**Kick-off memo: driverless container carrier**

Our port-services company moves boxes between quay cranes and yard gantries, and builds its own equipment. Drivers are scarce on nights, so we need an automated container transport vehicle: a cabless carrier that takes one box at a time. We will build 10 a year.

**The load.** One 20 ft or 40 ft ISO 668 container, up to 30.5 t, standing on its ISO 1161 corner fittings. Boxes are 2,438 mm wide and 6,058 or 12,192 mm long. Cargo may lie 5 % of the box's length and width off centre. Cranes land boxes up to 100 mm off in either direction, with nobody there to help.

**Driving**
- 20 km/h laden, equally in both directions, and held up a 1 in 50 lane
- Path radius of 8 m or less at the vehicle's middle
- Lane changes without turning the box
- Laden emergency stop from full speed within 15 m, reaction included; brakes must apply if power or oil is lost

**Size and ground**
- At most 16 m long and 3.3 m wide; box underside no higher than 2.1 m
- At least 170 mm clear of the ground
- Empty mass up to 26 t; no wheel may put more than 20 t on the paving
- The paving has settled: one wheel may stand 100 mm out of the plane of the other three

**Site.** Salt air and driving rain. The lanes are fenced, with guidance transponders in the paving and a wireless network. There is diesel on site but no charging supply. A 12-hour shift must pass without refuelling.

**Cost.** A middle-priced machine. A stopped crane costs us more than a better part, but ten a year will not repay special tooling.

**Making.** We have plate, machine and paint shops and an assembly hall. Outside firms offer castings, forgings, gears, heat treatment, plastics, extrusions, hydraulics, wiring and electronics.

**Design reasoning**

**1. Four wheels carry 54 t**

I estimate 23.5 t empty, so a laden wheel averages (23.5 + 30.5) / 4 = 13.5 t. With the cargo off centre both ways, the worst wheel reaches an estimated 16.7 t. A 480/95 R25 tyre is rated 17 t. Eight smaller wheels would halve the load on each, but double the hubs, brakes and steering joints. On level paving, four stay below its 20 t.

**2. Both axles steer**

The axles stand 8,500 mm apart, so a 40 ft box overhangs each end moderately. Steering one axle to 35° would give a radius of 8.5 / tan 35° + 0.9 = 13 m at the other axle, which fails. Steering both oppositely gives 4.25 / tan 35° + 0.9 = 7 m. Steering both the same way moves the vehicle diagonally.

One through-rod cylinder per axle moves two tie rods on 350 mm arms. The arms lean 10° inward, so the outer wheel turns 30° when the inner turns 35°. At 160 bar, a 110 mm bore with a 56 mm rod gives 112 kN. The levers shorten at full lock, which leaves about 27 kN·m per axle. Turning a standing laden wheel takes about 132 kN × 0.37 (assumed friction) × 0.28 m = 14 kN·m, or 27 for two. That leaves no margin, so the vehicle should steer while rolling.

Rod and piston are one piece, so no joint between them carries the tie rods' side load.

**3. One axle rocks over settled paving**

With two rigidly mounted axles and a stiff frame, the tyres would have to make up the 100 mm, 25 mm each. They squash by about 73 mm under 13.5 t, so two wheels would carry some 4.6 t more, past their 17 t. Springs would let the box roll and change height under the crane. Instead, axle A hangs on a 100 mm quenched and tempered pin and rocks 5° each way: 2,250 mm track × sin 5° = 196 mm between its wheels. Its stop plates are 21.6 mm thick, not 40 like axle B's seats, which leaves that room below the rubber stops. Two bronze bushes carry about 260 kN / (2 × 100 × 100 mm²) = 13 MPa.

Axle B is bolted up through 50 mm rubber pads and takes all the frame's roll moment. Its pedestals have 20 mm gussets fore and aft, which back the feet and lead driving and braking moments to the cross members.

**4. A frame for two lengths of box**

Two plate girders stand 900 mm apart, with 250 × 20 mm flanges. They are deep between the axles and shallower above them. The 40 ft seats lie 1.71 m beyond the axles. With the cargo off centre, the more heavily loaded girder takes about 105 kN there, giving 179 kN·m. Where the lower flange is scalloped for the steered tyre, the section modulus is about 2.6 million mm³, so the stress is about 70 MPa before frame twist and impact. S355 yields at about 345 MPa in this thickness; what landings add, and fatigue at the welds, must be worked out.

Folded outriggers carry the seats. At the 20 ft seats, their side walls line up with a cross member and the motor bulkhead, which carry the bending across.

**5. Catching a box that lands 100 mm off**

- Side guides leave a throat of 2,480 mm and flare 100 mm outward on each side. Four taller ones stand on one side only.
- End guides hold the 40 ft box in 12,232 mm.
- A 20 ft box needs stops that would stand under a 40 ft one. Removable stops need a person, so four posts are sprung: a 40 ft box presses them down by at most 255 mm of their 260 mm travel. Four compressed springs push back with about 9.5 kN, far less than an empty box weighs.
- A damper in each spring slows the rising post.
- Guides are bolted to 25 mm pads, so a bent one can be changed without cutting.
- Seats have screwed 20 mm wear plates.

**6. Diesel-electric drive**

A mechanical drive would need a reversing gearbox and shafts from the engine to both steered axles. Here a 170 kW engine and generator stand at the side, and cables feed a 75 kW motor for each axle.

| Need | Available |
|---|---|
| 20 km/h: 76 rpm × 25.4 = 1,930 rpm | 1,950 rpm |
| 1 in 50 at 20 km/h: 530 kN × (0.02 + 0.015 rolling) = 18.5 kN | 140 kW × 0.93 × 0.9 / 5.56 m/s = 21 kN |
| Pull at low speed | 2 × 500 N·m × 25.4 × 0.9 / 0.7 m = 33 kN |

The motors hang from the frame. A cardan shaft with one plunging joint follows the rocking axle: the pinion swings 33 mm sideways, only 2.3° in the shaft.

**7. Reduction inside the hubs**

The bevel differential gives 43:6 and a planetary stage in each hub 3.55. At peak, a half shaft carries 1,000 × 7.17 / 2 = 3.6 kN·m, against 6 kN·m for its universal joint. Without the hub stage it would carry 12.7. The shaft's 42 mm neck sees 246 MPa, so it is quenched and tempered 42CrMo4.

The wheel's mid-plane falls within the inner of two opposed taper roller bearings, so its load has only a short lever on the spindle's flange. Steep taper bearings carry each knuckle; the lower one sees an estimated 140 kN equivalent static load against a rating of 400.

**8. Stopping without a driver**

Each wheel has a 14 kN·m drum brake, fed from accumulators when the stop valve loses current. Spring-applied brakes on the motors hold the vehicle at rest and drop if 24 V is lost. To drop them when oil is lost takes a pressure switch, which isn't in the model yet. Each end has a scanner, a contact strip and two stop buttons. Steering angle is read twice per axle, for control and for safety.

**9. Equipment between the wheels**

Six bays hang between the axles, three a side. The generator set leaves sideways on its skid: it is 955 mm high with its rubber mounts and the opening is 965. A sealed wall keeps the radiator's hot air out of the engine's room. Signal cables share no tray with the 400 and 600 V cables. Brake hoses cross over the kingpin axis, so steering bends them without pulling.

**Making, at ten vehicles a year**

- Frame, deck, bays, guides: mostly laser-cut and folded plate, welded; pedestals and stop posts are sawn from tube. No special tooling is needed, and most shapes need only straight bends.
- Axle housings: welded, mostly of S355, stress-relieved, then faced and bored as one.
- Yokes (cast steel), knuckles (cast 42CrMo4) and hubs (ductile iron): sand-cast with at least 1.5° draft and 3 mm for machining. Welding up such thick, curved shapes would put seams at the ears. Whether 40 of each a year repay the patterns is still to be costed.
- Sun and planet gears: hobbed and case-hardened 16MnCr5. The ring gear is 42CrMo4.
- Spindles, kingpins, shafts: turned 42CrMo4, with the bearing seats ground.
- Planet carrier and cage: bored in line and kept as a marked set.
- Bought: tyres, rims, brakes, motors, differentials, joints, bearings, generator set, hydraulics, sensors, controllers. The small input and output board is our own.

**Assembly and service**

1. Weld girders, cross members, outriggers, pedestals, ends and deck; paint.
2. Build each axle aside, complete with hubs and cylinder.
3. Raise the axles; fit the pivot pin and pad bolts.
4. Hang motors and cardan shafts; fit the sprung posts.
5. Equip the bays aside, raise them, pack the gaps at their ends and bolt them to the ribs.
6. Fit wheels, guides, panels and sensors; connect, fill, bleed and set the steering zero.

Ring carriers and kingpins have jacking threads, so they come off without hammering. Deck hatches give access from above.

**Check against the brief**

- Container sizes: met by geometry. 30.5 t: met on level paving, with about 70 MPa in the girders and 16.7 t on a 17 t tyre; missed by the tyres where a wheel stands low, so they must change. Landing impact to be tested.
- Landing 100 mm off: met by geometry; about 120 mm at sides and ends, and 110 at the posts. Whether the post springs hold while a full box swings over is to be tested.
- 20 km/h both ways: met, but laden only on the straight and in bends of about 124 m radius or more, to spare the wheels. Holding it up 1 in 50: 21 kN against 18.5; rolling resistance to be tested.
- Radius 8 m: met, 7 m at full lock, but only just at the 31° that the width allows: 4.25 / tan 31° + 0.9 = 7.97 m. Diagonal lane change: met, best at small angles; at full lock the two wheels of an axle differ by 5° and scrub.
- Stop in 15 m: 4 × 14 / 0.7 = 80 kN stops 54 t in 10.4 m, or 12.0 m down 1 in 50. That leaves half a second to react; to be tested.
- Brakes on loss of power: met by the circuit, as cut current applies them; to be tested. On loss of oil: missed until the pressure switch is added. The motors' brakes alone then give 2 × 1,000 × 25.4 / 0.7 = 73 kN, but whether they survive 0.42 MJ of heat each must be worked out.
- Length 14,390 mm, box underside 1,900 mm: met.
- Width 3.3 m: met with the wheels straight, 2,956 mm, and when steered only through limits in the controller. At full lock, steered diagonally, the tyres would stand out to about 3.37 m overall. The controller must therefore hold diagonal steering to 25°, which gives about 3.2 m, and bends to 31°, which gives about 3.28. Larger tyres stand out further, so both must be checked on the final ones.
- Ground clearance: met on level paving with new tyres, 192 mm under the battery bay's bolt heads. Missed on worn ones, as the 28 mm tread leaves 164 when gone: both short bays must rise, as the other's drain also comes too low, or tyres be changed earlier. Missed too where a wheel stands in a short 100 mm hollow: the corner beyond axle B can come down to about 70 mm, and to about 35 with an off-centre full box leaning over it. Keeping 170 mm there too would raise skirts, contact strips and bays by up to 135 mm and mean laying out the bays anew: does the buyer require it?
- Empty mass 26 t: estimated 23.5; to be weighed.
- Wheel load 20 t: met standing on level paving, estimated 16.7. A wheel of axle B standing 100 mm low carries about 2 t more, 18.7; to be weighed. In a 7 m bend an off-centre full box then keeps to 20 t only below about 5 km/h, or 0.28 m/s² sideways. The controller must therefore hold laden vehicles to 0.25 m/s² in every bend: 5 km/h at 8 m radius, and 20 km/h only from about 124 m. In an emergency stop the box alone adds 30.5 t × 1.48 m/s² × 3.2 m / (2 × 8.5 m) = 8.5 kN, which brings a low wheel to about 19.6 t. So 20 t isn't shown there; the vehicle's own share must be worked out. If 24 V is lost, the motors' brakes grip as well and the box adds about 16 kN, which makes 20.4 t: missed, so those brakes must drop with a delay.
- Wheel 100 mm out of plane: met by geometry, 196 mm. Off-centre cargo tilts the frame on axle B's tyres by about 18 mm across the track, and a full box leaning over a low wheel of axle B takes about 30 mm more, so axle A needs up to 100 + 18 + 30 = 148 mm. Rocking 3° would give only 118, and the frame would twist. Both tilts are estimates; to be tested.
- 12-hour shift: met. Full power burns about 43 l/h, or 520 l from a 600 l tank.
- Salt air and rain: to be tested; the paint will need regular touching up.
- Transponders and wireless network: each end has an antenna and a radio; to be tested on site.
- Cost: not costed.

**Weak spots**

- The tyre has only 0.3 t in hand. A 1 in 50 cross-fall adds about 0.9 t under an off-centre full box, and a wheel standing 100 mm low, which tilts axle B 1 in 22, about 2 t. The paving isn't level, so such boxes need stronger tyres as well as slow bends. As bends may load a wheel up to 20 t, tyre and rim must be rated for that; a larger size may need wider arches.
- Steering both axles at full speed needs 50 l/min. The pump gives 36 and the accumulators the rest, for short moves only.
- The scanner looks out about 1 m above ground. Low objects meet only the contact strip, so the fence matters. The strip alone can't save someone kneeling there, so each gate gets a safety switch that works the vehicles' remote stop. Opening a gate, or losing the stop's radio signal, halts them all until someone has seen that the lanes are empty and resets it.
- Wear plates must be changed before 5 mm of wear, or a 40 ft box may bottom the posts.
- The knuckle's lower fillet sees an estimated 330 MPa under 16.7 t, so about 395 under 20 t, against a yield of 600; strain gauges should confirm it, and its fatigue life must be worked out.

**Not yet in the model that follows**

- Release waits for 20 t tyres and rims: their size has to be settled with a tyre maker, and the arches and steering limits then checked on it.
- Release also waits for the buyer's answer on clearance in hollows.
- The controller's steering and speed limits, the gate switches, the oil pressure switch and the delay for the motors' brakes are still to be added.
- The short bays must still rise by at least 6 mm, or a wear limit be set for the tyres.

design.py (build123d, millimetres) builds the pieces and their assembly, and ends with product, the parts list, where each made piece names the folder of its shop programs. Part 1 of 6:

FILE: design.py
"""Diesel-electric container AGV: two steered and driven axles under a welded deck. x across, y along (end A at -y), z up."""
from functools import cache
from math import acos, asin, atan2, cos, degrees, hypot, pi, radians, sin, tan

from build123d import *


UP, DOWN, RIGHT, LEFT, BACK, FRONT = (0, 0, 1), (0, 0, -1), (1, 0, 0), (-1, 0, 0), (0, 1, 0), (0, -1, 0)
CUT = Mode.SUBTRACT
PITCH = {3: 0.5, 4: 0.7, 6: 1, 8: 1.25, 10: 1.5, 12: 1.75, 16: 2, 20: 2.5, 22: 1.5, 24: 3, 36: 1.5}
CLEAR = {3: 3.2, 4: 4.5, 6: 7, 8: 9, 10: 11, 12: 14, 16: 18, 20: 22, 24: 27}
BEND_R = {2: 2, 3: 4, 4: 5, 6: 8, 8: 20, 10: 25, 20: 60}  # inside radius by plate thickness

# ---- Body
LENGTH, WIDTH, DECK, DECK_T = 14300, 2900, 1800, 6
NOSE, SIDE, UNDER = -LENGTH / 2, WIDTH / 2, DECK - DECK_T
BAND, HEM, SKIN_T = 1410, 200, 6  # lower edges of the red band and of the end skirt
NOSE_X, FACET_DEPTH, BAND_END, SKIRT_END, SKIRT_RETURN = 1040, 800, -6250, -5650, 300
FACET_Y, FACET_L = NOSE + FACET_DEPTH, hypot(SIDE - NOSE_X, FACET_DEPTH)
WALL_Y, WALL_T = NOSE + 320, 8  # bulkhead behind the black panel
WALL_BACK = WALL_Y + WALL_T
BUMPER_TOP, SILL_TOP = 525, 665
STEP_Y, STEP_Z, STEP_PITCH, STEP_W, STEP_H = -6020, 440, 265, 440, 190
PANEL_W, PANEL_Z0, PANEL_Z1, PANEL_T = 2320, 675, 1400, 3
BOARD_X, BOARD_Z, BOARD_W, BOARD_H = 740, 1030, 700, 560  # fleet number boards
HOOD_W, HOOD_Z0, HOOD_Z1, HOOD_DEPTH, HOOD_EAR, HOOD_PLATE_Z, SCAN_Z, WINDOW_H = 380, 865, 1145, 130, 295, 930, 1035, 320
LAMP_Z, LAMP_X, LAMP_W, LAMP_H, FLASHER_W, LAMP_S, FLASHER_S, MARKER_Z = 1615, 915, 170, 130, 240, 125, 400, 1300
EDGE_H, EDGE_T = 105, 45  # contact strip
MAST_Y, RADIO_X, GNSS_X = -6980, 490, 815
BEAM_X, BEAM_T, SIGN_L = SIDE - 100, 8, 1100
ARCH_L, ARCH_H = 1000, 200  # 50 clear of a tyre's free crown at any lock, with the axle's buffer squeezed by 5
STIFFENER_Y = (560, 1300, 2100, 2890, 3700, 4800, 5400, 5950)
BUTTON_Y, BUTTON_Z = 6150, 1700
DECK_SEAM, HATCH_W, HATCH_L, HATCH_LAP, HATCH_T, HATCH_Y = 2400, 540, 700, 40, 5, (1350, 3500, 5175)
SIDE_HATCH, SIDE_HATCH_X, SIDE_HATCH_GAP = (660, 300), 960, 35  # a wrench's way to the middle bays' bolts, and its distance from their rib

# ---- Frame
GIRDER_X, WEB_T, FLANGE_W, FLANGE_T, GIRDER_HIGH, GIRDER_LOW = 450, 12, 250, 20, 1230, 980
WEB_TOP, WEB_IN, WEB_OUT = UNDER - FLANGE_T, GIRDER_X - WEB_T / 2, GIRDER_X + WEB_T / 2
GIRDER_LINE = [(WALL_BACK, GIRDER_HIGH), (-3500, GIRDER_HIGH), (-2900, GIRDER_LOW), (2900, GIRDER_LOW), (3500, GIRDER_HIGH), (-WALL_BACK, GIRDER_HIGH)]
SCALLOP_R, SCALLOPS = 600, ((-465, 60), (520, 15))  # in the bottom flange, for the steered tyres: outward from the axle, depth
NOTCH_X = GIRDER_X + FLANGE_W / 2 + 5
CROSS_Z, CROSS_FLANGE, CROSS_Y = 1270, 80, (700, 2000, 3050, 5880, 6110)
OUTRIGGER_W, OUTRIGGER_H, RIB_T = 320, 255, 10
TRAY_X, TRAY_W, TRAY_H, TRAY_Z = 150, 170, 35, 1080
PORT_Z, PORT_L, PORT_H = 1150, 420, 90  # cable ways through webs and bays
ANTENNA_Y, ANTENNA_TOP, LUG_Y = -6250, 290, 6680

# ---- Load faces: ISO 668 containers of 20 and 40 ft, ISO 1161 corner fittings
BOX_L, BOX_W, BOX_H, HOLES_20, HOLES_40, HOLES_ACROSS, FITTING = 6058, 2438, 2591, 5853, 11985, 2259, (162, 178, 118)
SEAT_Z, SEAT_W, SEAT_L, WEAR_T = 1900, 250, 300, 20
SEAT_X, SEAT_Y = HOLES_ACROSS / 2 - 19.5, (HOLES_20 / 2 - 36.5, HOLES_40 / 2 - 36.5)
THROAT, END_THROAT, PAD_T, FOOT_T, PAD_L = 2480, 12232, 25, 25, 400
GUIDE_Z, GUIDE_W, PAD_W = DECK + PAD_T + FOOT_T, 260, SIDE - THROAT / 2
RED_GUIDE_Y, RED_TIP, RED_LEAN, RED_T, RED_TOE = (2100, 4700), 2380, 15, 10, 25  # the foot reaches in past the face by its toe
PALE_GUIDE_Y, PALE_TIP, PALE_KNEE = (SEAT_Y[0], 5890), 2165, 2020
END_GUIDE_W, END_GUIDE_L, END_PAD_L = 400, 220, 300
POST, SLEEVE, POST_Z0, POST_Z1, POST_TRAVEL, SLEEVE_Z0, SLEEVE_Z1, POST_SCREW_Z = 140, 180, 1684, PALE_KNEE - 10, 260, 1418, 1880, 1710
SLEEVE_T, COLLAR_T, COLLAR_SIDE, COLLAR_BACK = 16, 20, 30, 60  # the bore is 8 over the post, and 4.5 at the worst of EN 10219
LINER_W, LINER_T, LINER_X = 25, 3, 34
POST_Y = SEAT_Y[0] + OUTRIGGER_W / 2 + SLEEVE / 2
RAMP_RUN, RAMP_H, RAMP_T, RAMP_PITCH = 85, 135, 20, 70
POST_SPRING = {"wire": 10, "outer": 110, "active_coils": 20, "free_length": 800, "fitted_length": POST_Z1 - SLEEVE_Z0}
DAMPER_D, DAMPER_L, DAMPER_ROD, DAMPER_M, DAMPER_FLOAT, FLOOR_T, POST_CAP_T = 28, 325, 14, 10, 0.5, 8, 10  # a damper inside each spring
SENSOR_AT = (1160, -2600)  # seating sensor under the container's side rail

# ---- Axles, about the axle's middle, +y toward the vehicle's middle
WHEELBASE, TRACK, TYRE_R, TYRE_W, KINGPIN_X = 8500, 2250, 700, 480, 900
AXLE_END, AXLE_W, AXLE_T, AXLE_H, BANJO_H, AXLE_WEB_Y = 725, 240, 20, 150, 270, 105
AXLE_LINE = [(-AXLE_END, -AXLE_H), (-330, -AXLE_H), (-135, -BANJO_H), (135, -BANJO_H), (330, -AXLE_H), (AXLE_END, -AXLE_H)]
DIFF_BORE, DIFF_PCD, CROWN_D, CROWN_TEETH, PINION_TEETH, DIFF_NOSE, DIFF_FACE, DIFF_FLANGE = 400, 440, 390, 43, 6, 390, AXLE_WEB_Y - 2, 480
PIVOT_Z, PIVOT_D, PIVOT_OD, BUSH_OD, PIVOT_L, BUSH_L, BUSH_LIP, HANGER_Y, HANGER_T, BOSS_L, ROCK = 380, 100, 170, 120, 500, 100, 9, 300, 25, 80, 5
PEDESTAL_X, PEDESTAL, MOUNT_L, MOUNT_T, RUBBER_T, BUFFER_T = 460, 200, 420, 40, 50, 22
STOP_PLATE_T = 21.6  # on axle A, faced from 25 plate: it meets the buffer's edge at full rock
MOUNT_Z = AXLE_H + MOUNT_T
GUSSET_T, GUSSET_TOE, GUSSET_SNIPE = 20, MOUNT_L / 2 - 15, 15  # the snipes clear the pedestal's welds
ROUND_MOUNT = MOUNT_L / 2 + 40  # brake hoses and encoder cables pass the ends of feet and gussets here
MOTOR_Y, MOTOR_PLATE_T, MOTOR_SPIGOT, MOTOR_PCD = -2730, 20, 450, 500  # IEC 60072 flange FF500
MOTOR_LUG = -CROSS_Y[1] - MOTOR_Y

# ---- Steering
ARM_L, ARM_LEAN, ARM_T, ARM_BOSS, ARM_ROOT, ARM_EYE, LOCK_IN, LOCK_OUT = 350, 10, 40, 98, 75, 38, 35, 30
RAM_Y, RAM_Z, RAM_BORE, RAM_OD, ROD_D, ROD_END, PISTON_L, HEAD_X, HEAD_T, HEAD_SPIGOT = 318, -198, 110, 130, 56, 475, 80, 235, 50, 15
HEAD_W, HEAD_TOP, HEAD_BOLT, SHELF_T, BALL_X, BALL_D, TIE_L = 240, 70, 95, 25, ROD_END + 45, 56, 140
BALL_AT = (KINGPIN_X - ARM_L * sin(radians(ARM_LEAN)), ARM_L * cos(radians(ARM_LEAN)))
LINK_L = hypot(BALL_AT[0] - BALL_X, BALL_AT[1] - RAM_Y)
TIE_START, OIL_BAR = 85, 160

# ---- Wheel ends: z outward from the kingpin, y up
DRAFT, STOCK = 1.5, 3  # sand castings
YOKE_BACK, YOKE_LUG, YOKE_FACE, YOKE_W, YOKE_H, YOKE_IN, YOKE_OUT, YOKE_R = AXLE_END - KINGPIN_X, -140, -100, 286, 460, 85, 169, 116
KNUCKLE_BACK, KNUCKLE_FACE, KNUCKLE_W, KNUCKLE_BORE, EAR_IN, EAR_OUT, EAR_R = 50, 140, 370, 180, 176, 222, 104
YOKE_FLANK, POCKET_R, ROOT_R = 70, YOKE_R + 8, 16  # degrees from the yoke's tip to its straight flanks; the knuckle's hollow round it; fillets at the ears' roots
KING_SEAT, KING_D, CAP_D, CAP_T, CAP_PCD, KING_SHIM, WHEEL_SHIM = 110, 110, 2 * ARM_BOSS, 15, 154, 0.8, 2
KING_BEARING, INNER_BEARING, OUTER_BEARING, SHAFT_BEARING = (95, 180, 49), (130, 200, 45), (120, 180, 48), (55, 90, 18)  # T7FC 095, 32026 X, 33024, 6011
CAGE_ROOM_D, CAGE_ROOM, GREASE_X = 152, 3, 36  # the relief under each kingpin bearing, and the grease way that ends in it
SPINDLE_FLANGE, SPINDLE_D, SPINDLE_PCD, SPINDLE_END, SEAL_D = 165, 280, 236, 356, 160
HUB_Z0, INNER_Z, OUTER_Z, HUB_BACK, HUB_FACE, DRUM_FACE, WHEEL_FACE, HUB_END, HUB_LIP = 182, 196, 300, 300, 325, 339, 355, 365, 375
HUB_D, HUB_WAIST, HUB_RECESS, WHEEL_PILOT, STUD_PCD, STUDS, STUD_SEAT_D = 414, 168, 242, 320, 365, 10, 23
HUB_RELIEF_D, HUB_RELIEF = 182, 8  # behind the cup of the 32026 X, whose cage asks for 178 to 190 over 7
MODULE, SUN, PLANET, RING, PLANETS, BACKLASH = 4, 22, 17, 56, 3, 0.2
ORBIT, HUB_RATIO, FINAL_RATIO = MODULE * (SUN + PLANET) / 2, 1 + RING / SUN, CROWN_TEETH / PINION_TEETH
RING_Z, RING_OD, RING_SEAT, RING_TIP, RING_PIN_Z, DISC_FACE, GEAR_Z0, GEAR_Z1 = 376, 254, 236, 218, 384, 392, 406, 462
CUP_OD, CUP_ID, CUP_END, CUP_PCD, PIN_D, PIN_SEAT, NEEDLE_OD = 298, 258, 497, 281, 35, 34, 40
CHEEK_ID, CHEEK_OD, CHEEK_Z, CHEEK_FACE, PIN_TAIL, PIN_FILLET, PLANET_ROOM = 100, 214, DISC_FACE + 3, GEAR_Z0 + 1.7, 30, 0.5, 80  # the planet cage
SPLINE_MODULE, SPLINE_TEETH, SPLINE_SHIFT = 2, 24, 0.8  # JIS D 2001 spline 52 x 24 x 2, centred on its flanks; the hob cuts the root 0.5 deeper
SPLINE_L, SHAFT_D, NECK_D, NECK_L = 50, 55, 42, 18
SPLINE_D, SPLINE_PLAY = SPLINE_MODULE * (SPLINE_TEETH + 2), 0.1  # the play comes off the shaft's teeth
SNAP_GROOVE = (42.5, 5, 7.8)  # diameter, from and to the shaft's end; the snap ring closes to 47.5 in it and passes a 48 bore
SNAP_RING_D, SNAP_WIRE, SNAP_RING_Z = 48, 2.5, sum(SNAP_GROOVE[1:]) / 2
BELL_END, SIDE_GEAR_END, PLUNGE = 125, 150, 15
HALF_SHAFT_L = KINGPIN_X - SIDE_GEAR_END + 1.5 * SPLINE_L
CARDAN_Y0, CARDAN_Y1 = DIFF_NOSE + 10 + BELL_END, WHEELBASE / 2 + MOTOR_Y - 30 - BELL_END  # the two joint centres
TIGHT, SHRUNK, PLAY, EASY, REAM_STOCK = 0.02, 0.09, 0.06, 0.2, 0.25  # on diameter

# ---- Bays on the +x side: rib to rib, floor, roof. The -x side is the same turned end for end
BAYS = {"short": (-3250, -1750, 200, 1400), "middle": (-1750, 1250, 255, 1310), "long": (1250, 3250, 255, 1400)}
BAY_BACK, BAY_FRONT, SHELL_T, BAY_T, JAMB, MULLION, TAB_TOP, BAY_BOLT_X, BAY_BOLT_Z = 600, 1410, 4, 6, 45, 80, 1560, (740, 950, 1240), 1500
PACKER_T = 4  # between each end of a bay and its rib
BAY_WASHER = (17, 45, 6)
DOOR_T, DOOR_DEPTH, DOOR_INSET, DOOR_GAP, LATCH_INSET, HINGE_AXIS, HINGE_Z, VENT_PITCH = 2, 20, 25, 4, 70, 10, 380, 300
RAIL_Z0, RAIL_Z1, COVERS, APRON_L, DOOR_SWING = 612, 690, 3, 1600, ((180, 166), (166, 180))
SET_X, SET_Y, SKID_GAUGE, SKID_L, SKID_W, SKID_H, ISOLATOR_H, ISOLATOR_Y, CRANK_H = 1000, 70, 560, 2480, 100, 60, 45, (-990, 50, 1080), 270
RADIATOR_Y, ENGINE_Y, GENERATOR_Y, BRIDGE_Y, BRIDGE_H = -1200, -480, 170, 600, 570
CORE_W, CORE_H, CORE_Z, CORE_Y, CORE_GAP = 610, 700, 430, RADIATOR_Y - 60, 12  # the radiator's hot face, and its gap to the wall that it blows through
CAN_X, CAN_Z, TURBO_Y, CHARGE_Z = 180, 145, 560, 820
DUCT_Z = BRIDGE_H + CAN_Z
OUTLET_Y, OUTLET_W, FLOOR_BEAM_X = SET_Y + CORE_Y - 150, 250, {"middle": (SET_X - 285, SET_X + 285), "long": (1055,)}
FUEL_TANK, OIL_TANK, TANK_T = (680, 1500, 620), (480, 560, 430), 3  # 600 and 100 litres
BATTERY, MAT_T = (510, 220, 230), 4
EARTH_Y, EARTH_L = PORT_L / 2 + 65, 40  # earth bolts beside each port, on bare metal
NODE_BOARD, NODE_PLUGS, NODE_PITCH, NODE_Z, MODULE_X = (170, 80, 1.6), 6, 26, 600, 450

# 42CrMo4 bar and plate come quenched and tempered
S355, S235, C45, CRMO, CASE, BRONZE = "structural steel S355", "mild steel S235", "steel C45", "alloy steel 42CrMo4", "case-hardening steel 16MnCr5", "phosphor bronze"
RED, WHITE, BLACK, GREY, DARK = "#b8282c paint", "#e6e6e0 paint", "#1f252e paint", "#7c7f78 paint", "#33363a paint"
PIECES, PLACED = {}, {}


# ---- Places
def at(x, y, z, way=UP):
    return Plane((x, y, z), z_dir=way).location


def frame(origin, x_dir, z_dir):
    return Plane(origin, x_dir, z_dir).location


def bolt_circle(count, d, z, first=0, way=UP):
    return [at(d / 2 * cos(a), d / 2 * sin(a), z, way) for a in (radians(first + 360 * k / count) for k in range(count))]


def corners(w, l, z, way=UP):
    """The corners of a rectangle, or the ends of a line if one side is 0."""
    return [at(x, y, z, way) for x in sorted({-w / 2, w / 2}) for y in sorted({-l / 2, l / 2})]


def each(frames, places):
    return [f * p for f in frames for p in (places if isinstance(places, list) else [places])]


def lifted(places, z):
    return each(places, Pos(0, 0, z))


def both(values):
    return [sign * v for v in values for sign in (-1, 1)]


def on_facet(side, s, z):
    """On the outside of a corner facet, s from the nose's corner."""
    run = (SIDE - NOSE_X, side * FACET_DEPTH, 0)
    return frame((side * NOSE_X, NOSE, z), run, (side * FACET_DEPTH, NOSE_X - SIDE, 0)) * Pos(side * s, 0, 0)


def on_nose(x, z, y=NOSE):
    return frame((x, y, z), RIGHT, FRONT)


def inside_facet(y):
    """Half the clear width between the corner facets."""
    return NOSE_X + (y - NOSE) * (SIDE - NOSE_X) / FACET_DEPTH - SKIN_T * FACET_L / FACET_DEPTH


# ---- Sketches
def outline(points):
    """A polygon; a third number rounds that corner."""
    with BuildSketch() as sketch:
        Polygon(*[p[:2] for p in points], align=None)
        for x, y, radius in (p for p in points if len(p) == 3):
            fillet(sketch.vertices().sort_by_distance((x, y, 0))[0], radius)
    return sketch.sketch


def symmetric(points):
    return points + [(-p[0], *p[1:]) for p in reversed(points)]


def sheet_faces(line, t, radius=None):
    """Both faces of a folded plate that lies to the left of a line, with their bend radii."""
    ways = [atan2(b[1] - a[1], b[0] - a[0]) for a, b in zip(line, line[1:])]
    near, far, radius = [], [], radius or BEND_R[t]
    for (x, y), before, after in zip(line, ways[:1] + ways, ways + ways[-1:]):
        turn = (after - before + pi) % (2 * pi) - pi
        way, reach = before + turn / 2, t / cos(turn / 2)
        near.append((x, y, radius + t * (turn > 0))[:3 if turn else 2])
        far.append((x - reach * sin(way), y + reach * cos(way), radius + t * (turn < 0))[:3 if turn else 2])
    return near, far


def folded(line, t, radius=None):
    near, far = sheet_faces(line, t, radius)
    return outline(near + far[::-1])


def toothed(module, teeth, backlash=0.0, tip=None, root=None, shift=0.0):
    """Involute teeth of 20 degrees, the first on +x."""
    pitch = module * teeth / 2
    tip, root, base = tip or pitch + module, root or pitch + (shift - 1.25) * module, pitch * cos(radians(20))
    start, thick = max(root, base), module * (pi / 2 + 2 * shift * tan(radians(20))) - backlash

    def flank(r, k, side):
        roll = acos(base / max(r, base))
        a = 2 * pi * k / teeth + side * (thick / (2 * pitch) + tan(radians(20)) - radians(20) - tan(roll) + roll + 0.13 * max(base - r, 0) / r)
        return r * cos(a), r * sin(a)

    edges = []
    for k in range(teeth):
        for side in (-1, 1):
            edges.append(Edge.make_three_point_arc(*[flank(r, k, side) for r in (start, 0.55 * start + 0.45 * tip, tip)]))
            if root < base:
                edges.append(Edge.make_line(flank(root, k, side), flank(base, k, side)))
        edges += [Edge.make_line(flank(tip, k, -1), flank(tip, k, 1)), Edge.make_line(flank(root, k, 1), flank(root, k + 1, -1))]
    return Face(Wire(edges))


# ---- Features, added to the part that is being built
def block(x0, x1, y0, y1, z0, z1, mode=Mode.ADD):
    with Locations(((x0 + x1) / 2, (y0 + y1) / 2, (z0 + z1) / 2)):
        Box(abs(x1 - x0), abs(y1 - y0), abs(z1 - z0), mode=mode)


def rod(d, start, end, mode=Mode.ADD):
    run = Vector(end) - Vector(start)
    with Locations(at(*start, run)):
        Cylinder(d / 2, run.length, align=(Align.CENTER, Align.CENTER, Align.MIN), mode=mode)


def disc(d, z0, z1, mode=Mode.ADD):
    rod(d, (0, 0, z0), (0, 0, z1), mode)


def pad(w, l, radius, z0, z1, places=(Pos(),), mode=Mode.ADD):
    """A rounded rectangle, raised or sunk at each place."""
    with BuildSketch(*[Plane(p).offset(z0) for p in places]) as sketch:
        RectangleRounded(w, l, radius)
    extrude(sketch.sketch, z1 - z0, mode=mode)


def turn(profile, mode=Mode.ADD):
    """Revolves (radius, z) points about z."""
    revolve(Plane.XZ * outline(profile), Axis.Z, mode=mode)


def sleeve(bore, od, z0, z1, edge=0.5):
    """The profile of a ring with four broken edges."""
    a, b = bore / 2, od / 2
    return [(a + edge, z0), (b - edge, z0), (b, z0 + edge), (b, z1 - edge), (b - edge, z1), (a + edge, z1), (a, z1 - edge), (a, z0 + edge)]


def holes(places, d, depth):
    with Locations(*places):
        Cylinder(d / 2, depth, align=(Align.CENTER, Align.CENTER, Align.MAX), mode=CUT)


def blind(places, d, depth):
    """Drilled holes that end in the drill's point."""
    point = d / 2 / tan(radians(59))
    holes(places, d, depth)
    with Locations(*lifted(places, -depth - point / 2)):
        Cone(0, d / 2, point, mode=CUT)


def tapped(places, d, depth):
    """Blind threads, drilled three pitches deeper."""
    blind(places, d - PITCH[d], depth + 3 * PITCH[d])
    holes(places, d, depth)


def pipe(d, way, radius, mode=Mode.ADD):
    """A round section swept along a line with rounded corners."""
    with BuildLine() as path:
        FilletPolyline(*way, radius=radius)
    sweep(Plane(way[0], z_dir=Vector(way[1]) - Vector(way[0])) * Face(Wire.make_circle(d / 2)), path.wire(), mode=mode)


def washer(bore, od, t):
    disc(od, 0, t)
    disc(bore, 0, t, CUT)


def split_ring(bore, od, width):
    washer(bore, od, width)
    block(0, od, -2, 2, 0, width, CUT)


def spline_bore():
    return toothed(SPLINE_MODULE, SPLINE_TEETH, tip=SPLINE_D / 2 + 0.2, root=SPLINE_D / 2 - SPLINE_MODULE, shift=SPLINE_SHIFT)


def spline_socket(z0, z1):
    extrude(Pos(0, 0, z0) * spline_bore(), z1 - z0, UP, mode=CUT)


def hobbed(module, teeth, z0, z1, backlash=0.0, shift=0.0):
    """Cuts the gaps between teeth into a turned blank."""
    gaps = Face(Wire.make_circle(module * (teeth / 2 + 3))) - toothed(module, teeth, backlash, tip=module * (teeth / 2 + 1.05), shift=shift)
    extrude(Pos(0, 0, z0) * gaps, z1 - z0, UP, mode=CUT)


# ---- The list of pieces
def title(make):
    return make.__name__.removeprefix("make_").replace("_", " ").capitalize()


def made(material, finish, **more):
    def listed(make):
        PIECES[title(make)] = {"folder": make.__name__.removeprefix("make_"), "material": material, "finish": finish, **more}
        return cache(make)
    return listed


def bought(name, kg, finish, material=C45, **more):
    def listed(make):
        PIECES[title(make)] = {"bought": name, "grams": round(kg * 1000), "material": material, "finish": finish, **more}
        return cache(make)
    return listed


def threads(places, d, depth, male=False):
    return [{"male": male, "d": d, "pitch": PITCH[d], "from": list(p.position), "to": list((p * Pos(0, 0, -depth)).position)} for p in places]


ENDS = [Rot(0, 0, 0), Rot(0, 0, 180)]  # ends A and B; also the +x and the -x side
AXLES = each(ENDS, Pos(0, -WHEELBASE / 2, TYRE_R))
WHEEL_ENDS = each(each(AXLES, ENDS), frame((KINGPIN_X, 0, 0), BACK, RIGHT))


def along_sides(x, ys, z):
    return each(ENDS, [Pos(x, y, z) for y in both(ys)])


# ======== Frame: MAG fillet welds, girders submerged-arc
def bay_middle(bay):
    return (BAYS[bay][0] + BAYS[bay][1]) / 2


WEB_PORTS = [frame((WEB_T / 2, bay_middle(bay), PORT_Z), BACK, RIGHT) for bay in BAYS]
RIB_Y = sorted({y for bay in BAYS.values() for y in bay[:2]})
BAY_BOLTS = [at(x, RIB_T / 2, BAY_BOLT_Z, BACK) for x in BAY_BOLT_X]
MOTOR_BOLTS = bolt_circle(8, MOTOR_PCD, -MOTOR_PLATE_T, 22.5, DOWN)
MOTOR_LUG_BOLTS = [at(x, 280, MOTOR_LUG - RIB_T, DOWN) for x in both([50])]
MOTOR_FRAME = frame((0, 0, TYRE_R), LEFT, BACK)
MOUNT_BOLTS, BUFFER_BOLTS = corners(120, 330, MOUNT_T), corners(0, 330, MOUNT_T)
ANTENNA_BOLTS = each([Pos(50, 0, ANTENNA_TOP)], corners(0, 200, 8))
KEEPER_BOLTS = [at(x, 63, BOSS_L / 2) for x in both([25])]


@made(S355, RED)
def make_girder_web():
    with BuildPart() as part:
        extrude(Plane.YZ * outline(sheet_faces(GIRDER_LINE, FLANGE_T)[1] + [(-WALL_BACK, WEB_TOP), (WALL_BACK, WEB_TOP)]), WEB_T / 2, both=True)
        pad(PORT_L, PORT_H, 40, -WEB_T, 0, WEB_PORTS, CUT)
        holes(each(WEB_PORTS, Pos(EARTH_Y, 0, 0)), CLEAR[12], WEB_T)
    return part.part


@made(S355, RED)
def make_girder_top_flange():
    with BuildPart() as part:
        block(-FLANGE_W / 2, FLANGE_W / 2, WALL_BACK, -WALL_BACK, 0, FLANGE_T)
    return part.part


@made(S355, RED)
def make_girder_bottom_flange():
    with BuildPart() as part:
        extrude(Plane.YZ * folded(GIRDER_LINE, FLANGE_T), FLANGE_W / 2, both=True)
        for out, deep in SCALLOPS:
            holes([Pos(FLANGE_W / 2 - deep + SCALLOP_R, y, GIRDER_HIGH + FLANGE_T) for y in both([WHEELBASE / 2 + out])], 2 * SCALLOP_R, FLANGE_T)
    return part.part


@made(S355, RED)
def make_cross_member():
    with BuildPart() as part:
        extrude(Plane.YZ * folded([(CROSS_FLANGE, WEB_TOP), (0, WEB_TOP), (0, CROSS_Z), (CROSS_FLANGE, CROSS_Z)], 8), WEB_IN, both=True)
        pad(420, 220, 100, -8, 0, [on_nose(0, (CROSS_Z + WEB_TOP) / 2, 0)], CUT)
        holes([at(x, 56, CROSS_Z + 8) for x in both([90])], CLEAR[12], 8)
    return part.part


@made(S355, RED)
def make_motor_bulkhead():
    neck = GIRDER_X - FLANGE_W / 2 - 10
    with BuildPart() as part:
        extrude(Plane.XZ * outline(symmetric([(neck, TYRE_R - 300, 250), (neck, GIRDER_LOW + 40, 15), (WEB_IN, GIRDER_LOW + 40), (WEB_IN, WEB_TOP)])), MOTOR_PLATE_T, FRONT)
        holes([MOTOR_FRAME], MOTOR_SPIGOT + 0.6, MOTOR_PLATE_T)
        holes(each([MOTOR_FRAME], MOTOR_BOLTS), CLEAR[16], MOTOR_PLATE_T)
        pad(TRAY_W + 50, 110, 20, 0, MOTOR_PLATE_T, [on_nose(x, TRAY_Z + 50, 0) for x in both([TRAY_X + TRAY_W / 2])], CUT)
        pad(420, 220, 100, 0, MOTOR_PLATE_T, [on_nose(0, (CROSS_Z + WEB_TOP) / 2, 0)], CUT)
    return part.part


@made(S355, RED)
def make_motor_hanger():
    with BuildPart() as part:
        pad(180, 440, 15, MOTOR_LUG - RIB_T, MOTOR_LUG, [Pos(0, 470, 0)])
        holes(MOTOR_LUG_BOLTS, CLEAR[16] + 2, RIB_T)
    return part.part


@made(S355, RED)
def make_pivot_hanger():
    pivot = TYRE_R + PIVOT_Z
    with BuildPart() as part:
        extrude(outline(symmetric([(140, -130, 110), (140, CROSS_Z - pivot, 50), (WEB_IN, CROSS_Z - pivot), (WEB_IN, WEB_TOP - pivot)])), HANGER_T / 2, both=True)
        disc(PIVOT_OD + 0.2, -HANGER_T, HANGER_T, CUT)
    return part.part


@made(S355, RED)
def make_pivot_brace():
    """Leads driving and braking forces from the hangers' necks into the girder's flange."""
    top = GIRDER_HIGH + 5 - TYRE_R - PIVOT_Z
    with BuildPart() as part:
        extrude(folded([(132, 0), (132, top), (GIRDER_X - FLANGE_W / 2, top)], 10), HANGER_Y - HANGER_T / 2, both=True)
    return part.part


THRUST_D, THRUST_L = 148, 20  # the boss's nose, on which the bush's lip bears
HANGER_BOSS = [(PIVOT_D / 2, 1 - BOSS_L / 2), (PIVOT_D / 2 + 1, -BOSS_L / 2), (THRUST_D / 2 - 1, -BOSS_L / 2), (THRUST_D / 2, 1 - BOSS_L / 2), (THRUST_D / 2, THRUST_L - BOSS_L / 2),
               (PIVOT_OD / 2, THRUST_L - BOSS_L / 2), (PIVOT_OD / 2, BOSS_L / 2 - 1), (PIVOT_OD / 2 - 1, BOSS_L / 2), (PIVOT_D / 2 + 1, BOSS_L / 2), (PIVOT_D / 2, BOSS_L / 2 - 1)]


@made(S355, RED)
def make_hanger_boss():
    with BuildPart() as part:
        turn(HANGER_BOSS)
        tapped(KEEPER_BOLTS, 12, 24)
    return part.part


def square_tube(size, wall, z0, z1):
    pad(size, size, 2 * wall, z0, z1)
    pad(size - 2 * wall, size - 2 * wall, wall, z0, z1, mode=CUT)


PEDESTAL_TUBE = (PEDESTAL - 20, 16, 0, GIRDER_HIGH - TYRE_R - MOUNT_Z - RUBBER_T - MOUNT_T)


@made(S355, RED)
def make_pedestal():
    with BuildPart() as part:
        square_tube(*PEDESTAL_TUBE)
    return part.part


@made(S355, RED)
def make_pedestal_foot():
    with BuildPart() as part:
        pad(PEDESTAL + 20, MOUNT_L, 20, 0, MOUNT_T)
        holes(MOUNT_BOLTS + [at(0, 0, MOUNT_T)], CLEAR[24], MOUNT_T)
        holes(BUFFER_BOLTS, CLEAR[12], MOUNT_T)
    return part.part


@made(S355, RED)
def make_pedestal_gusset():
    """Backs the foot between axle B's bolts, and leads driving and braking moments along the girder to the cross members."""
    wall, top = PEDESTAL_TUBE[0] / 2, PEDESTAL_TUBE[3]
    with BuildPart() as part:
        extrude(Plane.YZ * outline([(wall + GUSSET_SNIPE, 0), (GUSSET_TOE, 0), (HANGER_Y, top), (wall + GUSSET_SNIPE, top), (wall, top - GUSSET_SNIPE), (wall, GUSSET_SNIPE)]), GUSSET_T / 2, both=True)
    return part.part


@made(S355, RED)
def make_outrigger():
    half, low = OUTRIGGER_W / 2, UNDER - OUTRIGGER_H
    with BuildPart() as part:
        extrude(Plane.YZ.offset(WEB_OUT) * folded([(-half, UNDER), (-half, low), (half, low), (half, UNDER)], 10), BEAM_X - WEB_OUT, RIGHT)
        block(WEB_OUT, NOTCH_X, -half, half, WEB_TOP, UNDER, CUT)
    return part.part


def rib(lower_edge):
    extrude(Plane.XZ * outline([(WEB_OUT, CROSS_Z), *lower_edge, (BEAM_X, UNDER), (NOTCH_X, UNDER), (NOTCH_X, WEB_TOP), (WEB_OUT, WEB_TOP)]), RIB_T / 2, both=True)


@made(S355, RED)
def make_bay_rib():
    with BuildPart() as part:
        rib([(WEB_OUT + 30, CROSS_Z), (BAY_BACK, BAND + 30, 60), (BEAM_X, BAND + 30)])
        holes(BAY_BOLTS, CLEAR[16], RIB_T)
        holes([at(SEAT_X, RIB_T / 2, POST_SCREW_Z, BACK)], 50, RIB_T)  # a key's way from the wheel arch to a stop post's screw
    return part.part


@made(S355, RED)
def make_guide_rib():
    with BuildPart() as part:
        rib([(WEB_OUT + 30, CROSS_Z), (BAY_BACK + 50, 1570, 100), (BEAM_X, BAND + ARCH_H)])
    return part.part


BUTTON_FRAMES = [frame((BEAM_X + BEAM_T, y, BUTTON_Z), BACK, RIGHT) for y in both([BUTTON_Y])]
BUTTON_SCREWS = corners(140, 0, 0)


@made(S355, RED)
def make_edge_beam():
    with BuildPart() as part:
        extrude(Plane.XZ * folded([(SIDE, UNDER), (BEAM_X, UNDER), (BEAM_X, BAND), (SIDE, BAND)], BEAM_T), -BAND_END, both=True)
        pad(ARCH_L, 2 * ARCH_H, 60, 0, SIDE - BEAM_X, [frame((BEAM_X, y, BAND), BACK, RIGHT) for y in both([WHEELBASE / 2])], CUT)
        holes(each(BUTTON_FRAMES, BUTTON_SCREWS), 6, BEAM_T)
        holes(BUTTON_FRAMES, 20, BEAM_T)
    return part.part


@made(S355, RED)
def make_beam_stiffener():
    w, h = SIDE - BEAM_X - BEAM_T - 6, (UNDER - BAND) / 2 - BEAM_T
    with BuildPart() as part:
        extrude(Plane.XZ * outline([(0, 25 - h), (25, -h), (w, -h), (w, h), (25, h), (0, h - 25)]), RIB_T / 2, both=True)
    return part.part


@made(S235, RED)
def make_sign_plate():
    with BuildPart() as part:
        pad(SIGN_L, UNDER - BAND - 2 * BEAM_T, 5, -SKIN_T, 0)
    return part.part


@made(S355, RED)
def make_towing_lug():
    with BuildPart() as part:
        extrude(Plane.YZ * outline(symmetric([(70, -190, 60), (130, 0)])), 12.5, both=True)
        rod(70, (-20, 0, -110), (20, 0, -110), CUT)
    return part.part


@made(S355, RED)
def make_antenna_hanger():
    with BuildPart() as part:
        extrude(Plane.XZ * folded([(-4, GIRDER_HIGH), (-4, ANTENNA_TOP), (90, ANTENNA_TOP)], 8), 140, both=True)
        holes(ANTENNA_BOLTS, CLEAR[12], 8)
    return part.part


TAB_W, TAB_Y = 44, [y - 54 for y in CROSS_Y]  # under the flat of each cross member's flange
MIDDLE_TRAY_Y, END_TRAY_Y = (TAB_Y[0] + TAB_Y[1]) / 2, (TAB_Y[2] + TAB_Y[4]) / 2


def tray(half, tab):
    extrude(Plane.XZ * folded([(0, TRAY_Z + TRAY_H), (0, TRAY_Z), (TRAY_W, TRAY_Z), (TRAY_W, TRAY_Z + TRAY_H)], 3), half, both=True)
    for y in both([tab]):
        block(0, 3, y - TAB_W / 2, y + TAB_W / 2, TRAY_Z + TRAY_H, CROSS_Z)


@made(S235, RED)
def make_tray_hanger():  # lapped on the tray's outer side, across from each tab
    with BuildPart() as part:
        block(TRAY_W, TRAY_W + 3, -TAB_W / 2, TAB_W / 2, TRAY_Z + 8, CROSS_Z)
    return part.part


@made(S235, RED)
def make_middle_tray():
    with BuildPart() as part:
        tray(MIDDLE_TRAY_Y - 2, TAB_Y[1] - MIDDLE_TRAY_Y)
    return part.part


@made(S235, RED)
def make_end_tray():
    with BuildPart() as part:
        tray(END_TRAY_Y + MOTOR_Y - MOTOR_PLATE_T - 16, TAB_Y[4] - END_TRAY_Y)
    return part.part


# ======== Deck
HATCH_SCREWS, SIDE_HATCH_SCREWS = (corners(w + HATCH_LAP, l - HATCH_LAP, 0) for w, l in ((HATCH_W, HATCH_L), SIDE_HATCH))
SIDE_HATCHES = each(ENDS, [Pos(SIDE_HATCH_X, y + way * (SIDE_HATCH_GAP + SIDE_HATCH[1] / 2), DECK) for y, way in zip(BAYS["middle"], (1, -1))])
RADIO_AT, GNSS_AT, AERIAL_AT, SEAT_SENSOR_AT = Pos(RADIO_X, MAST_Y, DECK), Pos(GNSS_X, MAST_Y, DECK), Pos(0, MAST_Y, DECK), Pos(*SENSOR_AT, DECK)
MAST_SCREWS, SMALL_SCREWS = corners(0, 180, 0), corners(0, 90, 0)
NOSE_LINE = [(-SIDE, FACET_Y), (-NOSE_X, NOSE), (NOSE_X, NOSE), (SIDE, FACET_Y)]


def hatchways(ys):
    places = [Pos(0, y, DECK) for y in ys]
    pad(HATCH_W, HATCH_L, 60, -DECK_T, 0, places, CUT)
    holes(each(places, HATCH_SCREWS), 6, DECK_T)


@made(S355, RED)
def make_middle_deck():
    with BuildPart() as part:
        block(-SIDE, SIDE, -DECK_SEAM, DECK_SEAM, UNDER, DECK)
        hatchways(both(HATCH_Y[:1]))
        pad(*SIDE_HATCH, 60, -DECK_T, 0, SIDE_HATCHES, CUT)
        holes(each(SIDE_HATCHES, SIDE_HATCH_SCREWS), 6, DECK_T)
    return part.part


@made(S355, RED)
def make_end_deck():
    with BuildPart() as part:
        extrude(Plane.XY.offset(UNDER) * outline([(-SIDE, -DECK_SEAM), *[(x, y, BEND_R[SKIN_T] + SKIN_T) for x, y in NOSE_LINE], (SIDE, -DECK_SEAM)]), DECK_T, UP)
        hatchways([-y for y in HATCH_Y[1:]])
        pad(SLEEVE + 0.3, SLEEVE + 0.3, 2 * SLEEVE_T, -DECK_T, 0, [Pos(x, -POST_Y, DECK) for x in both([SEAT_X])], CUT)
        holes(each([RADIO_AT, GNSS_AT], MAST_SCREWS) + each([AERIAL_AT, SEAT_SENSOR_AT], SMALL_SCREWS), 6, DECK_T)
        holes([RADIO_AT, GNSS_AT, AERIAL_AT, SEAT_SENSOR_AT], 20, DECK_T)
    return part.part


@made(S235, RED)
def make_hatch():
    with BuildPart() as part:
        pad(HATCH_W + 2 * HATCH_LAP, HATCH_L + 2 * HATCH_LAP, 30, 0, HATCH_T)
        pad(110, 30, 14, 0, HATCH_T, corners(0, HATCH_L - 120, 0), CUT)
        holes(lifted(HATCH_SCREWS, HATCH_T), CLEAR[6], HATCH_T)
    return part.part


@made(S235, RED)
def make_side_hatch():
    w, l = SIDE_HATCH
    with BuildPart() as part:
        pad(w + 2 * HATCH_LAP, l + 2 * HATCH_LAP, 30, 0, HATCH_T)
        pad(110, 30, 14, 0, HATCH_T, mode=CUT)
        holes(lifted(SIDE_HATCH_SCREWS, HATCH_T), CLEAR[6], HATCH_T)
    return part.part


# ======== Seats, guides and stops
SEAT_H = SEAT_Z - WEAR_T - DECK
SEAT_LINE, WEAR_SCREWS = symmetric([(SEAT_L / 2, 0), (SEAT_L / 2, SEAT_H)]), corners(170, 0, 0)
GUIDE_BOLTS = {toe: each([Pos((PAD_W - toe) / 2, 0, 0)], corners(PAD_W + toe - 80, PAD_L - 70, 0)) for toe in (0, RED_TOE)}
END_GUIDE_BOLTS = [Pos(x, y, 0) for x, y in ((-40, 50), (-40, 170), (60, 262), (280, 262))]
END_PAD = [(-80, 0, 10), (END_GUIDE_W + 10, 0, 10), (END_GUIDE_W + 10, END_GUIDE_L + 10, 10), (END_GUIDE_W - 30, END_PAD_L, 10), (-80, END_PAD_L, 10)]
PALE_LINE = [(PAD_W - 10, PALE_TIP - GUIDE_Z), (100, PALE_TIP - GUIDE_Z), (0, PALE_KNEE - GUIDE_Z), (0, 0)]


@made(S355, RED)
def make_seat():
    with BuildPart() as part:
        extrude(Plane.YZ * folded(SEAT_LINE, 10), SEAT_W / 2, both=True)
        holes(lifted(WEAR_SCREWS, SEAT_H), 10, 10)
    return part.part


@made(S355, RED)
def make_seat_web():
    with BuildPart() as part:
        extrude(Plane.YZ * outline(sheet_faces(SEAT_LINE, 10)[1]), 10, both=True)
    return part.part


@made("wear steel 450 HB", DARK)
def make_wear_plate():
    with BuildPart() as part:
        pad(SEAT_W, SEAT_L, 15, -WEAR_T, 0)
        with Locations(*WEAR_SCREWS):
            CounterSinkHole(CLEAR[10] / 2, 11.2, WEAR_T, 90)
    return part.part


def guide_plate(toe, z0, z1, hole):
    pad(PAD_W + toe, PAD_L, 15, z0, z1, [Pos((PAD_W - toe) / 2, 0, 0)])
    holes(lifted(GUIDE_BOLTS[toe], z1), hole, z1 - z0)


@made(S355, RED)
def make_guide_pad():
    with BuildPart() as part:
        guide_plate(RED_TOE, 0, PAD_T, 20)
    return part.part


@made(S355, RED)
def make_guide_foot():
    with BuildPart() as part:
        guide_plate(RED_TOE, -FOOT_T, 0, CLEAR[20])
    return part.part


@made(S355, RED)
def make_corner_guide_pad():
    with BuildPart() as part:
        guide_plate(0, 0, PAD_T, 20)
    return part.part


@made(S355, WHITE)
def make_corner_guide_foot():
    with BuildPart() as part:
        guide_plate(0, -FOOT_T, 0, CLEAR[20])
    return part.part


@made(S355, RED)
def make_side_guide():
    """A tapered channel that leans outward and funnels the container in. Web and flanges stand on the foot, welded on both sides; the bends end just above it and drain it."""
    half, lean, relief = GUIDE_W / 2, radians(RED_LEAN), 8
    face = Plane((-RED_T, 0, RED_T * sin(lean)), (cos(lean), 0, -sin(lean)), (sin(lean), 0, cos(lean)))
    with BuildPart() as part:
        extrude(face.offset(relief) * folded([(PAD_W + 20, half), (0, half), (0, -half), (PAD_W + 20, -half)], RED_T), (RED_TIP - GUIDE_Z - face.origin.Z) / cos(lean) - relief, face.z_dir)
        with BuildSketch(face):
            Rectangle(RED_T, GUIDE_W - 2 * (RED_T + BEND_R[RED_T] + 2), align=(Align.MIN, Align.CENTER))
        extrude(amount=relief)
        block(-RED_TOE, PAD_W - 8, -half, half, 0, RED_TIP - GUIDE_Z + 10, Mode.INTERSECT)
        fillet(part.edges().filter_by(Axis.Y).group_by(Axis.X)[-1].group_by(Axis.Z)[-1], 40)
    return part.part


@made(S355, WHITE)
def make_corner_guide():
    with BuildPart() as part:
        extrude(Plane.XZ * folded(PALE_LINE, 10), GUIDE_W / 2, both=True)
    return part.part


@made(S355, WHITE)
def make_guide_cheek():
    with BuildPart() as part:
        extrude(Plane.XZ * outline(sheet_faces(PALE_LINE, 10)[1] + [(PALE_LINE[0][0], 0)]), RIB_T / 2, both=True)
    return part.part


@made(S355, WHITE)
def make_end_guide():
    with BuildPart() as part:
        extrude(Plane.XZ * folded(PALE_LINE, 10), END_GUIDE_W / 2, both=True)
    return part.part


@made(S355, WHITE)
def make_end_guide_back():
    depth, high = PALE_LINE[0]
    with BuildPart() as part:
        block(depth, depth + 10, -END_GUIDE_W / 2, END_GUIDE_W / 2, 0, high)
        rod(24, (depth, 0, 0), (depth + 10, 0, 0), CUT)  # drain
    return part.part


@made(S355, WHITE)
def make_end_guide_rib():
    back, high = PALE_LINE[0][0] + 10, PALE_LINE[0][1]
    with BuildPart() as part:
        extrude(Plane.XZ * outline([(back, 0), (back + 70, 0), (back + 20, high), (back, high)]), RIB_T / 2, both=True)
    return part.part


@made(S355, RED)
def make_end_guide_pad():
    with BuildPart() as part:
        extrude(outline(END_PAD), PAD_T / 2, both=True)
        holes(lifted(END_GUIDE_BOLTS, PAD_T / 2), 20, PAD_T)
    return part.part


@made(S355, WHITE)
def make_end_guide_foot():
    with BuildPart() as part:
        extrude(outline(END_PAD), FOOT_T / 2, both=True)
        holes(lifted(END_GUIDE_BOLTS, FOOT_T / 2), CLEAR[20], FOOT_T)
    return part.part


# The posts locate a 20 ft container lengthwise; a 40 ft container presses them down
SLEEVE_TUBE, POST_TUBE, SLOT_W = (SLEEVE, SLEEVE_T, SLEEVE_Z0, SLEEVE_Z1), (POST, 12, POST_Z0, POST_Z1), 36
SLOT_PLAY = SLOT_W / 2 - 12  # beside the screw's head, so that the post meets its sleeve first
SLOT_ENDS = (POST_SCREW_Z - POST_TRAVEL + SLOT_PLAY, POST_SCREW_Z - SLOT_PLAY)
POST_SCREW, POST_WASHER = at(0, POST / 2, POST_SCREW_Z, BACK), (17, 24, 3)  # the washer keeps the screw's tip off the spring
DAMPER_WASHER, DAMPER_NECK = (10.5, 30, 2.5), POST_CAP_T + DAMPER_FLOAT
LINERS = [Rot(0, 0, a) * Pos(x, SLEEVE / 2 - SLEEVE_T, 0) for a in range(0, 360, 90) for x in both([LINER_X])]


@made(S355, RED)
def make_stop_sleeve():
    with BuildPart() as part:
        square_tube(*SLEEVE_TUBE)
        with BuildSketch(Plane.XZ.offset(-SLEEVE / 2)):
            with Locations((0, sum(SLOT_ENDS) / 2)):
                SlotCenterToCenter(SLOT_ENDS[1] - SLOT_ENDS[0], SLOT_W, rotation=90)
        extrude(amount=SLEEVE_T, mode=CUT)
    return part.part


@made("stainless steel 304", "stainless steel")
def make_sleeve_liner():
    """The post slides on eight of these, clear of the sleeve's seam. They are picked 1 to 5 thick to the measured tubes, for 2 of play in all, and welded at both ends with 309L."""
    with BuildPart() as part:
        block(-LINER_W / 2, LINER_W / 2, -LINER_T, 0, SLEEVE_Z0 + 5, SLEEVE_Z1 - 5)
    return part.part


@bought("pair of support rings DIN 988 S 17 x 24 x 1.5", 0.005, "blackened steel", "spring steel")
def make_post_washer():
    with BuildPart() as part:
        washer(*POST_WASHER)
    return part.part


@made(S355, RED)
def make_sleeve_collar():
    """Backs the sleeve's mouth where the post bears on it: 100 kN on a post gives 250 MPa there."""
    inner, side, back, tip = SLEEVE / 2 + 0.15, SLEEVE / 2 + COLLAR_SIDE, SLEEVE / 2 + COLLAR_BACK, 2 * SLEEVE_T - SLEEVE / 2
    with BuildPart() as part:
        extrude(outline(symmetric([(side, back, 50), (side, tip, 10), (inner, tip), (inner, inner, 2 * SLEEVE_T)])), COLLAR_T, DOWN)
    return part.part


@made(S355, RED)
def make_sleeve_floor():
    with BuildPart() as part:
        pad(SLEEVE - SLEEVE_T, SLEEVE - SLEEVE_T, 1.5 * SLEEVE_T, -FLOOR_T, 0)
        holes([Pos()], DAMPER_M, FLOOR_T)
        holes([Pos(0, 30, 0)], 20, FLOOR_T)  # drain
    return part.part


@made(S355, WHITE)
def make_stop_post():
    with BuildPart() as part:
        square_tube(*POST_TUBE)
        holes([POST_SCREW], 16, POST_TUBE[1])
    return part.part


@made(S355, WHITE)
def make_post_cap():
    with BuildPart() as part:
        pad(POST, POST, 2 * POST_TUBE[1], 0, POST_CAP_T)
        holes([Pos(0, 0, POST_CAP_T)], DAMPER_ROD + 6, POST_CAP_T)  # the damper's rod floats here, so that the post's play does not bend it
    return part.part


@made(S355, WHITE)
def make_post_ramp():
    """Leads in a box that hangs up to 110 off. Swinging it over presses two posts down with 1.2 kN; their springs hold 1.7."""
    with BuildPart() as part:
        extrude(Plane.YZ * outline([(-POST / 2, 0), (POST / 2 - 10, 0), (POST / 2 - 10, RAMP_H, 10), (RAMP_RUN - POST / 2, RAMP_H, 10)]), RAMP_T / 2, both=True)
    return part.part


@made("spring steel", "blackened steel")
def make_post_spring():
    with BuildPart() as part:
        disc(POST_SPRING["outer"], 0, POST_SPRING["fitted_length"])
        disc(POST_SPRING["outer"] - 2 * POST_SPRING["wire"], 0, POST_SPRING["fitted_length"], CUT)
    return part.part


DAMPER = "oil damper 14/28, stroke 270, stainless, 3 kN at 0.25 m/s in extension, free in compression"


@bought(DAMPER, 0.6, "stainless steel", "stainless steel 304", threads=threads([Pos()], DAMPER_M, FLOOR_T, True))
def make_post_damper():
    """Lets a freed post rise gently onto its stop."""
    with BuildPart() as part:
        disc(DAMPER_M, -FLOOR_T, 0)
        disc(DAMPER_D, 0, DAMPER_L - 10)
        hexagon(24, DAMPER_L - 10, DAMPER_L)
        disc(DAMPER_ROD + 0.1, 10, DAMPER_L, CUT)
    return part.part


@bought(DAMPER, 0.4, "stainless steel", "stainless steel 304", threads=threads([at(0, 0, DAMPER_NECK + 14)], DAMPER_M, 14, True))
def make_post_damper_rod():
    with BuildPart() as part:
        disc(DAMPER_ROD, DAMPER_L - 45 - POST_SPRING["fitted_length"], DAMPER_NECK)
        disc(DAMPER_WASHER[1], -3, 0)
        disc(DAMPER_M, DAMPER_NECK, DAMPER_NECK + 14)
    return part.part


@bought("large washer ISO 7093 10.5 x 30 x 2.5", 0.012, "stainless steel", "stainless steel 304")
def make_damper_washer():
    with BuildPart() as part:
        washer(*DAMPER_WASHER)
    return part.part


# ======== Ends
LAMPS = [place for side in (1, -1) for place in (on_nose(side * LAMP_X, LAMP_Z), on_facet(side, LAMP_S, LAMP_Z))]
FLASHERS = [on_facet(side, FLASHER_S, LAMP_Z) for side in (1, -1)]
MARKERS = [frame((side * SIDE, STEP_Y, MARKER_Z), UP, (side, 0, 0)) for side in (1, -1)]
LAMP_SCREWS, FLASHER_SCREWS = corners(LAMP_W + 20, 0, 0), corners(FLASHER_W + 20, 0, 0)
EDGE_Z = HEM + EDGE_H / 2
EDGE_SCREWS = [on_nose(x, EDGE_Z) for x in both([300, 900])] + [on_facet(side, s, EDGE_Z) for side in (1, -1) for s in (150, 780)]

PANEL_SCREWS = [on_nose(x, z, WALL_Y) for x in both([600]) for z in (PANEL_Z0 + 35, PANEL_Z1 - 35)] + [on_nose(x, z, WALL_Y) for x in both([PANEL_W / 2 - 35]) for z in (PANEL_Z0 + 60, BOARD_Z, PANEL_Z1 - 60)]
PANEL_SCREWS.append(on_nose(0, PANEL_Z0 + 35, WALL_Y))
NUMBER_BOARDS = [on_nose(x, BOARD_Z, WALL_Y) for x in both([BOARD_X])]
BOARD_SCREWS = corners(BOARD_W - 40, BOARD_H - 40, 0)
TOW_WAYS = [on_nose(x, 1110, WALL_Y) for x in both([GIRDER_X + 65])]  # with a number board off, a tow line runs straight out from its lug
SCANNER_AT, CAMERA_AT = on_nose(0, SCAN_Z, WALL_Y), frame((0, WALL_Y - 90, BAND), BACK, DOWN)
HOOD_SCREWS, SCANNER_SCREWS = corners(2 * HOOD_EAR - 60, 50, 0), corners(190, 0, 0)
TYPE_PLATE_AT = on_nose(-1000, 1255, WALL_Y - PANEL_T - 2)
WALL_SCREWS = PANEL_SCREWS + each(NUMBER_BOARDS, BOARD_SCREWS) + each([SCANNER_AT], HOOD_SCREWS + SCANNER_SCREWS)
WALL_WAYS = {"left": (-700, LAMP_Z), "middle": (0, LAMP_Z), "right": (700, LAMP_Z), "low": (0, 380)}  # cable holes
WALL_HOLES = [at(x, WALL_BACK, z, BACK) for x, z in (*WALL_WAYS.values(), (0, SCAN_Z))]
SILL_RUN, SILL_RISE = WALL_Y - 3 - NOSE - SKIN_T, SILL_TOP - BUMPER_TOP
SILL_AT = frame((0, NOSE + SKIN_T, BUMPER_TOP), RIGHT, (0, -SILL_RISE, SILL_RUN))
BEACON_AT, BEACON_SCREWS = Pos(0, 70, 0), corners(100, 0, 0)
NODE_AT, SAFETY_AT, SWITCH_AT = (frame((x, WALL_BACK, NODE_Z), LEFT, BACK) for x in (0, -MODULE_X, MODULE_X))
MODULE_SCREWS = corners(270, 0, 0)


@made(S235, RED)
def make_end_band():
    with BuildPart() as part:
        extrude(Plane.XY.offset(BAND) * folded([(-SIDE, BAND_END), *NOSE_LINE, (SIDE, BAND_END)], SKIN_T), UNDER - BAND, UP)
        holes(each(LAMPS, LAMP_SCREWS) + each(FLASHERS, FLASHER_SCREWS), 6, SKIN_T)
        holes(LAMPS + FLASHERS, 40, SKIN_T)
    return part.part


@made(S235, RED)
def make_end_skirt():
    """Bumper, corner facets and stepped sides, folded from one plate."""
    line = [(SKIRT_RETURN - SIDE, SKIRT_END), (-SIDE, SKIRT_END), *NOSE_LINE, (SIDE, SKIRT_END), (SIDE - SKIRT_RETURN, SKIRT_END)]
    jamb = (WALL_Y - 15 - NOSE) * FACET_L / FACET_DEPTH
    with BuildPart() as part:
        extrude(Plane.XY.offset(HEM) * folded(line, SKIN_T), BAND - HEM, UP)
        block(-NOSE_X, NOSE_X, NOSE, NOSE + 20, BUMPER_TOP, BAND, CUT)
        for side in (1, -1):
            recess = [(-20, BUMPER_TOP), (25, BUMPER_TOP), (jamb, SILL_TOP), (jamb, BAND), (-20, BAND)]
            extrude(Plane(on_facet(side, 0, 0)) * outline([(side * s, z) for s, z in recess]), 20, both=True, mode=CUT)
        pad(STEP_W, STEP_H, 45, -10, 10, [frame((x, STEP_Y, STEP_Z + k * STEP_PITCH), BACK, RIGHT) for x in both([SIDE]) for k in range(3)], CUT)
        holes(EDGE_SCREWS + each(MARKERS, SMALL_SCREWS), 6, SKIN_T)
        holes([on_nose(0, EDGE_Z), *MARKERS], 20, SKIN_T)
    return part.part


@made(S235, RED)
def make_sill():
    slope = hypot(SILL_RUN, SILL_RISE)
    near, far = inside_facet(NOSE + SKIN_T), inside_facet(NOSE + SKIN_T + SILL_RUN)
    with BuildPart() as part:
        extrude(outline(symmetric([(near - 0.2, 0.2, 15), (far - 0.2, slope)])), SKIN_T, DOWN)
        holes(each([BEACON_AT], BEACON_SCREWS), 6, SKIN_T)
        holes([BEACON_AT], 20, SKIN_T)
    return part.part


@made(S235, RED)
def make_soffit():
    with BuildPart() as part:
        extrude(Plane.XY.offset(BAND) * outline(symmetric([(inside_facet(NOSE + SKIN_T) - 0.2, NOSE + SKIN_T, 15), (inside_facet(WALL_Y) - 0.2, WALL_Y)])), SKIN_T, UP)
        holes(each([CAMERA_AT], SMALL_SCREWS), 6, SKIN_T)
        holes([CAMERA_AT], 20, SKIN_T)
    return part.part


def end_openings():
    """Through panel and bulkhead: the tow ways, and a rounded window that a cross for the scanner's hood bridges."""
    pad(220, 200, 40, -WALL_T, PANEL_T, TOW_WAYS, CUT)
    with BuildSketch(Plane(SCANNER_AT)) as window:
        with Locations((0, (HOOD_Z0 + HOOD_Z1) / 2 - SCAN_Z)):
            RectangleRounded(2 * HOOD_EAR, WINDOW_H, 60)
        Rectangle(HOOD_W + 10, 2 * WINDOW_H, mode=CUT)
        Rectangle(PANEL_W, 110, mode=CUT)
    extrude(window.sketch, WALL_T, both=True, mode=CUT)


@made(S355, RED)
def make_end_bulkhead():
    half = inside_facet(WALL_Y)
    with BuildPart() as part:
        block(-half, half, WALL_Y, WALL_BACK, HEM, UNDER)
        holes(WALL_SCREWS + each([NODE_AT, SAFETY_AT, SWITCH_AT], MODULE_SCREWS), 6, WALL_T)
        holes(WALL_HOLES, 70, WALL_T)
        end_openings()
    return part.part


@bought("round cable grommet 70, EPDM", 0.02, "black rubber", "rubber EPDM")
def make_bulkhead_grommet():
    with BuildPart() as part:
        turn([(31, -WALL_T), (35, -WALL_T), (35, 0), (42, 0), (42, 4), (31, 4)])
    return part.part
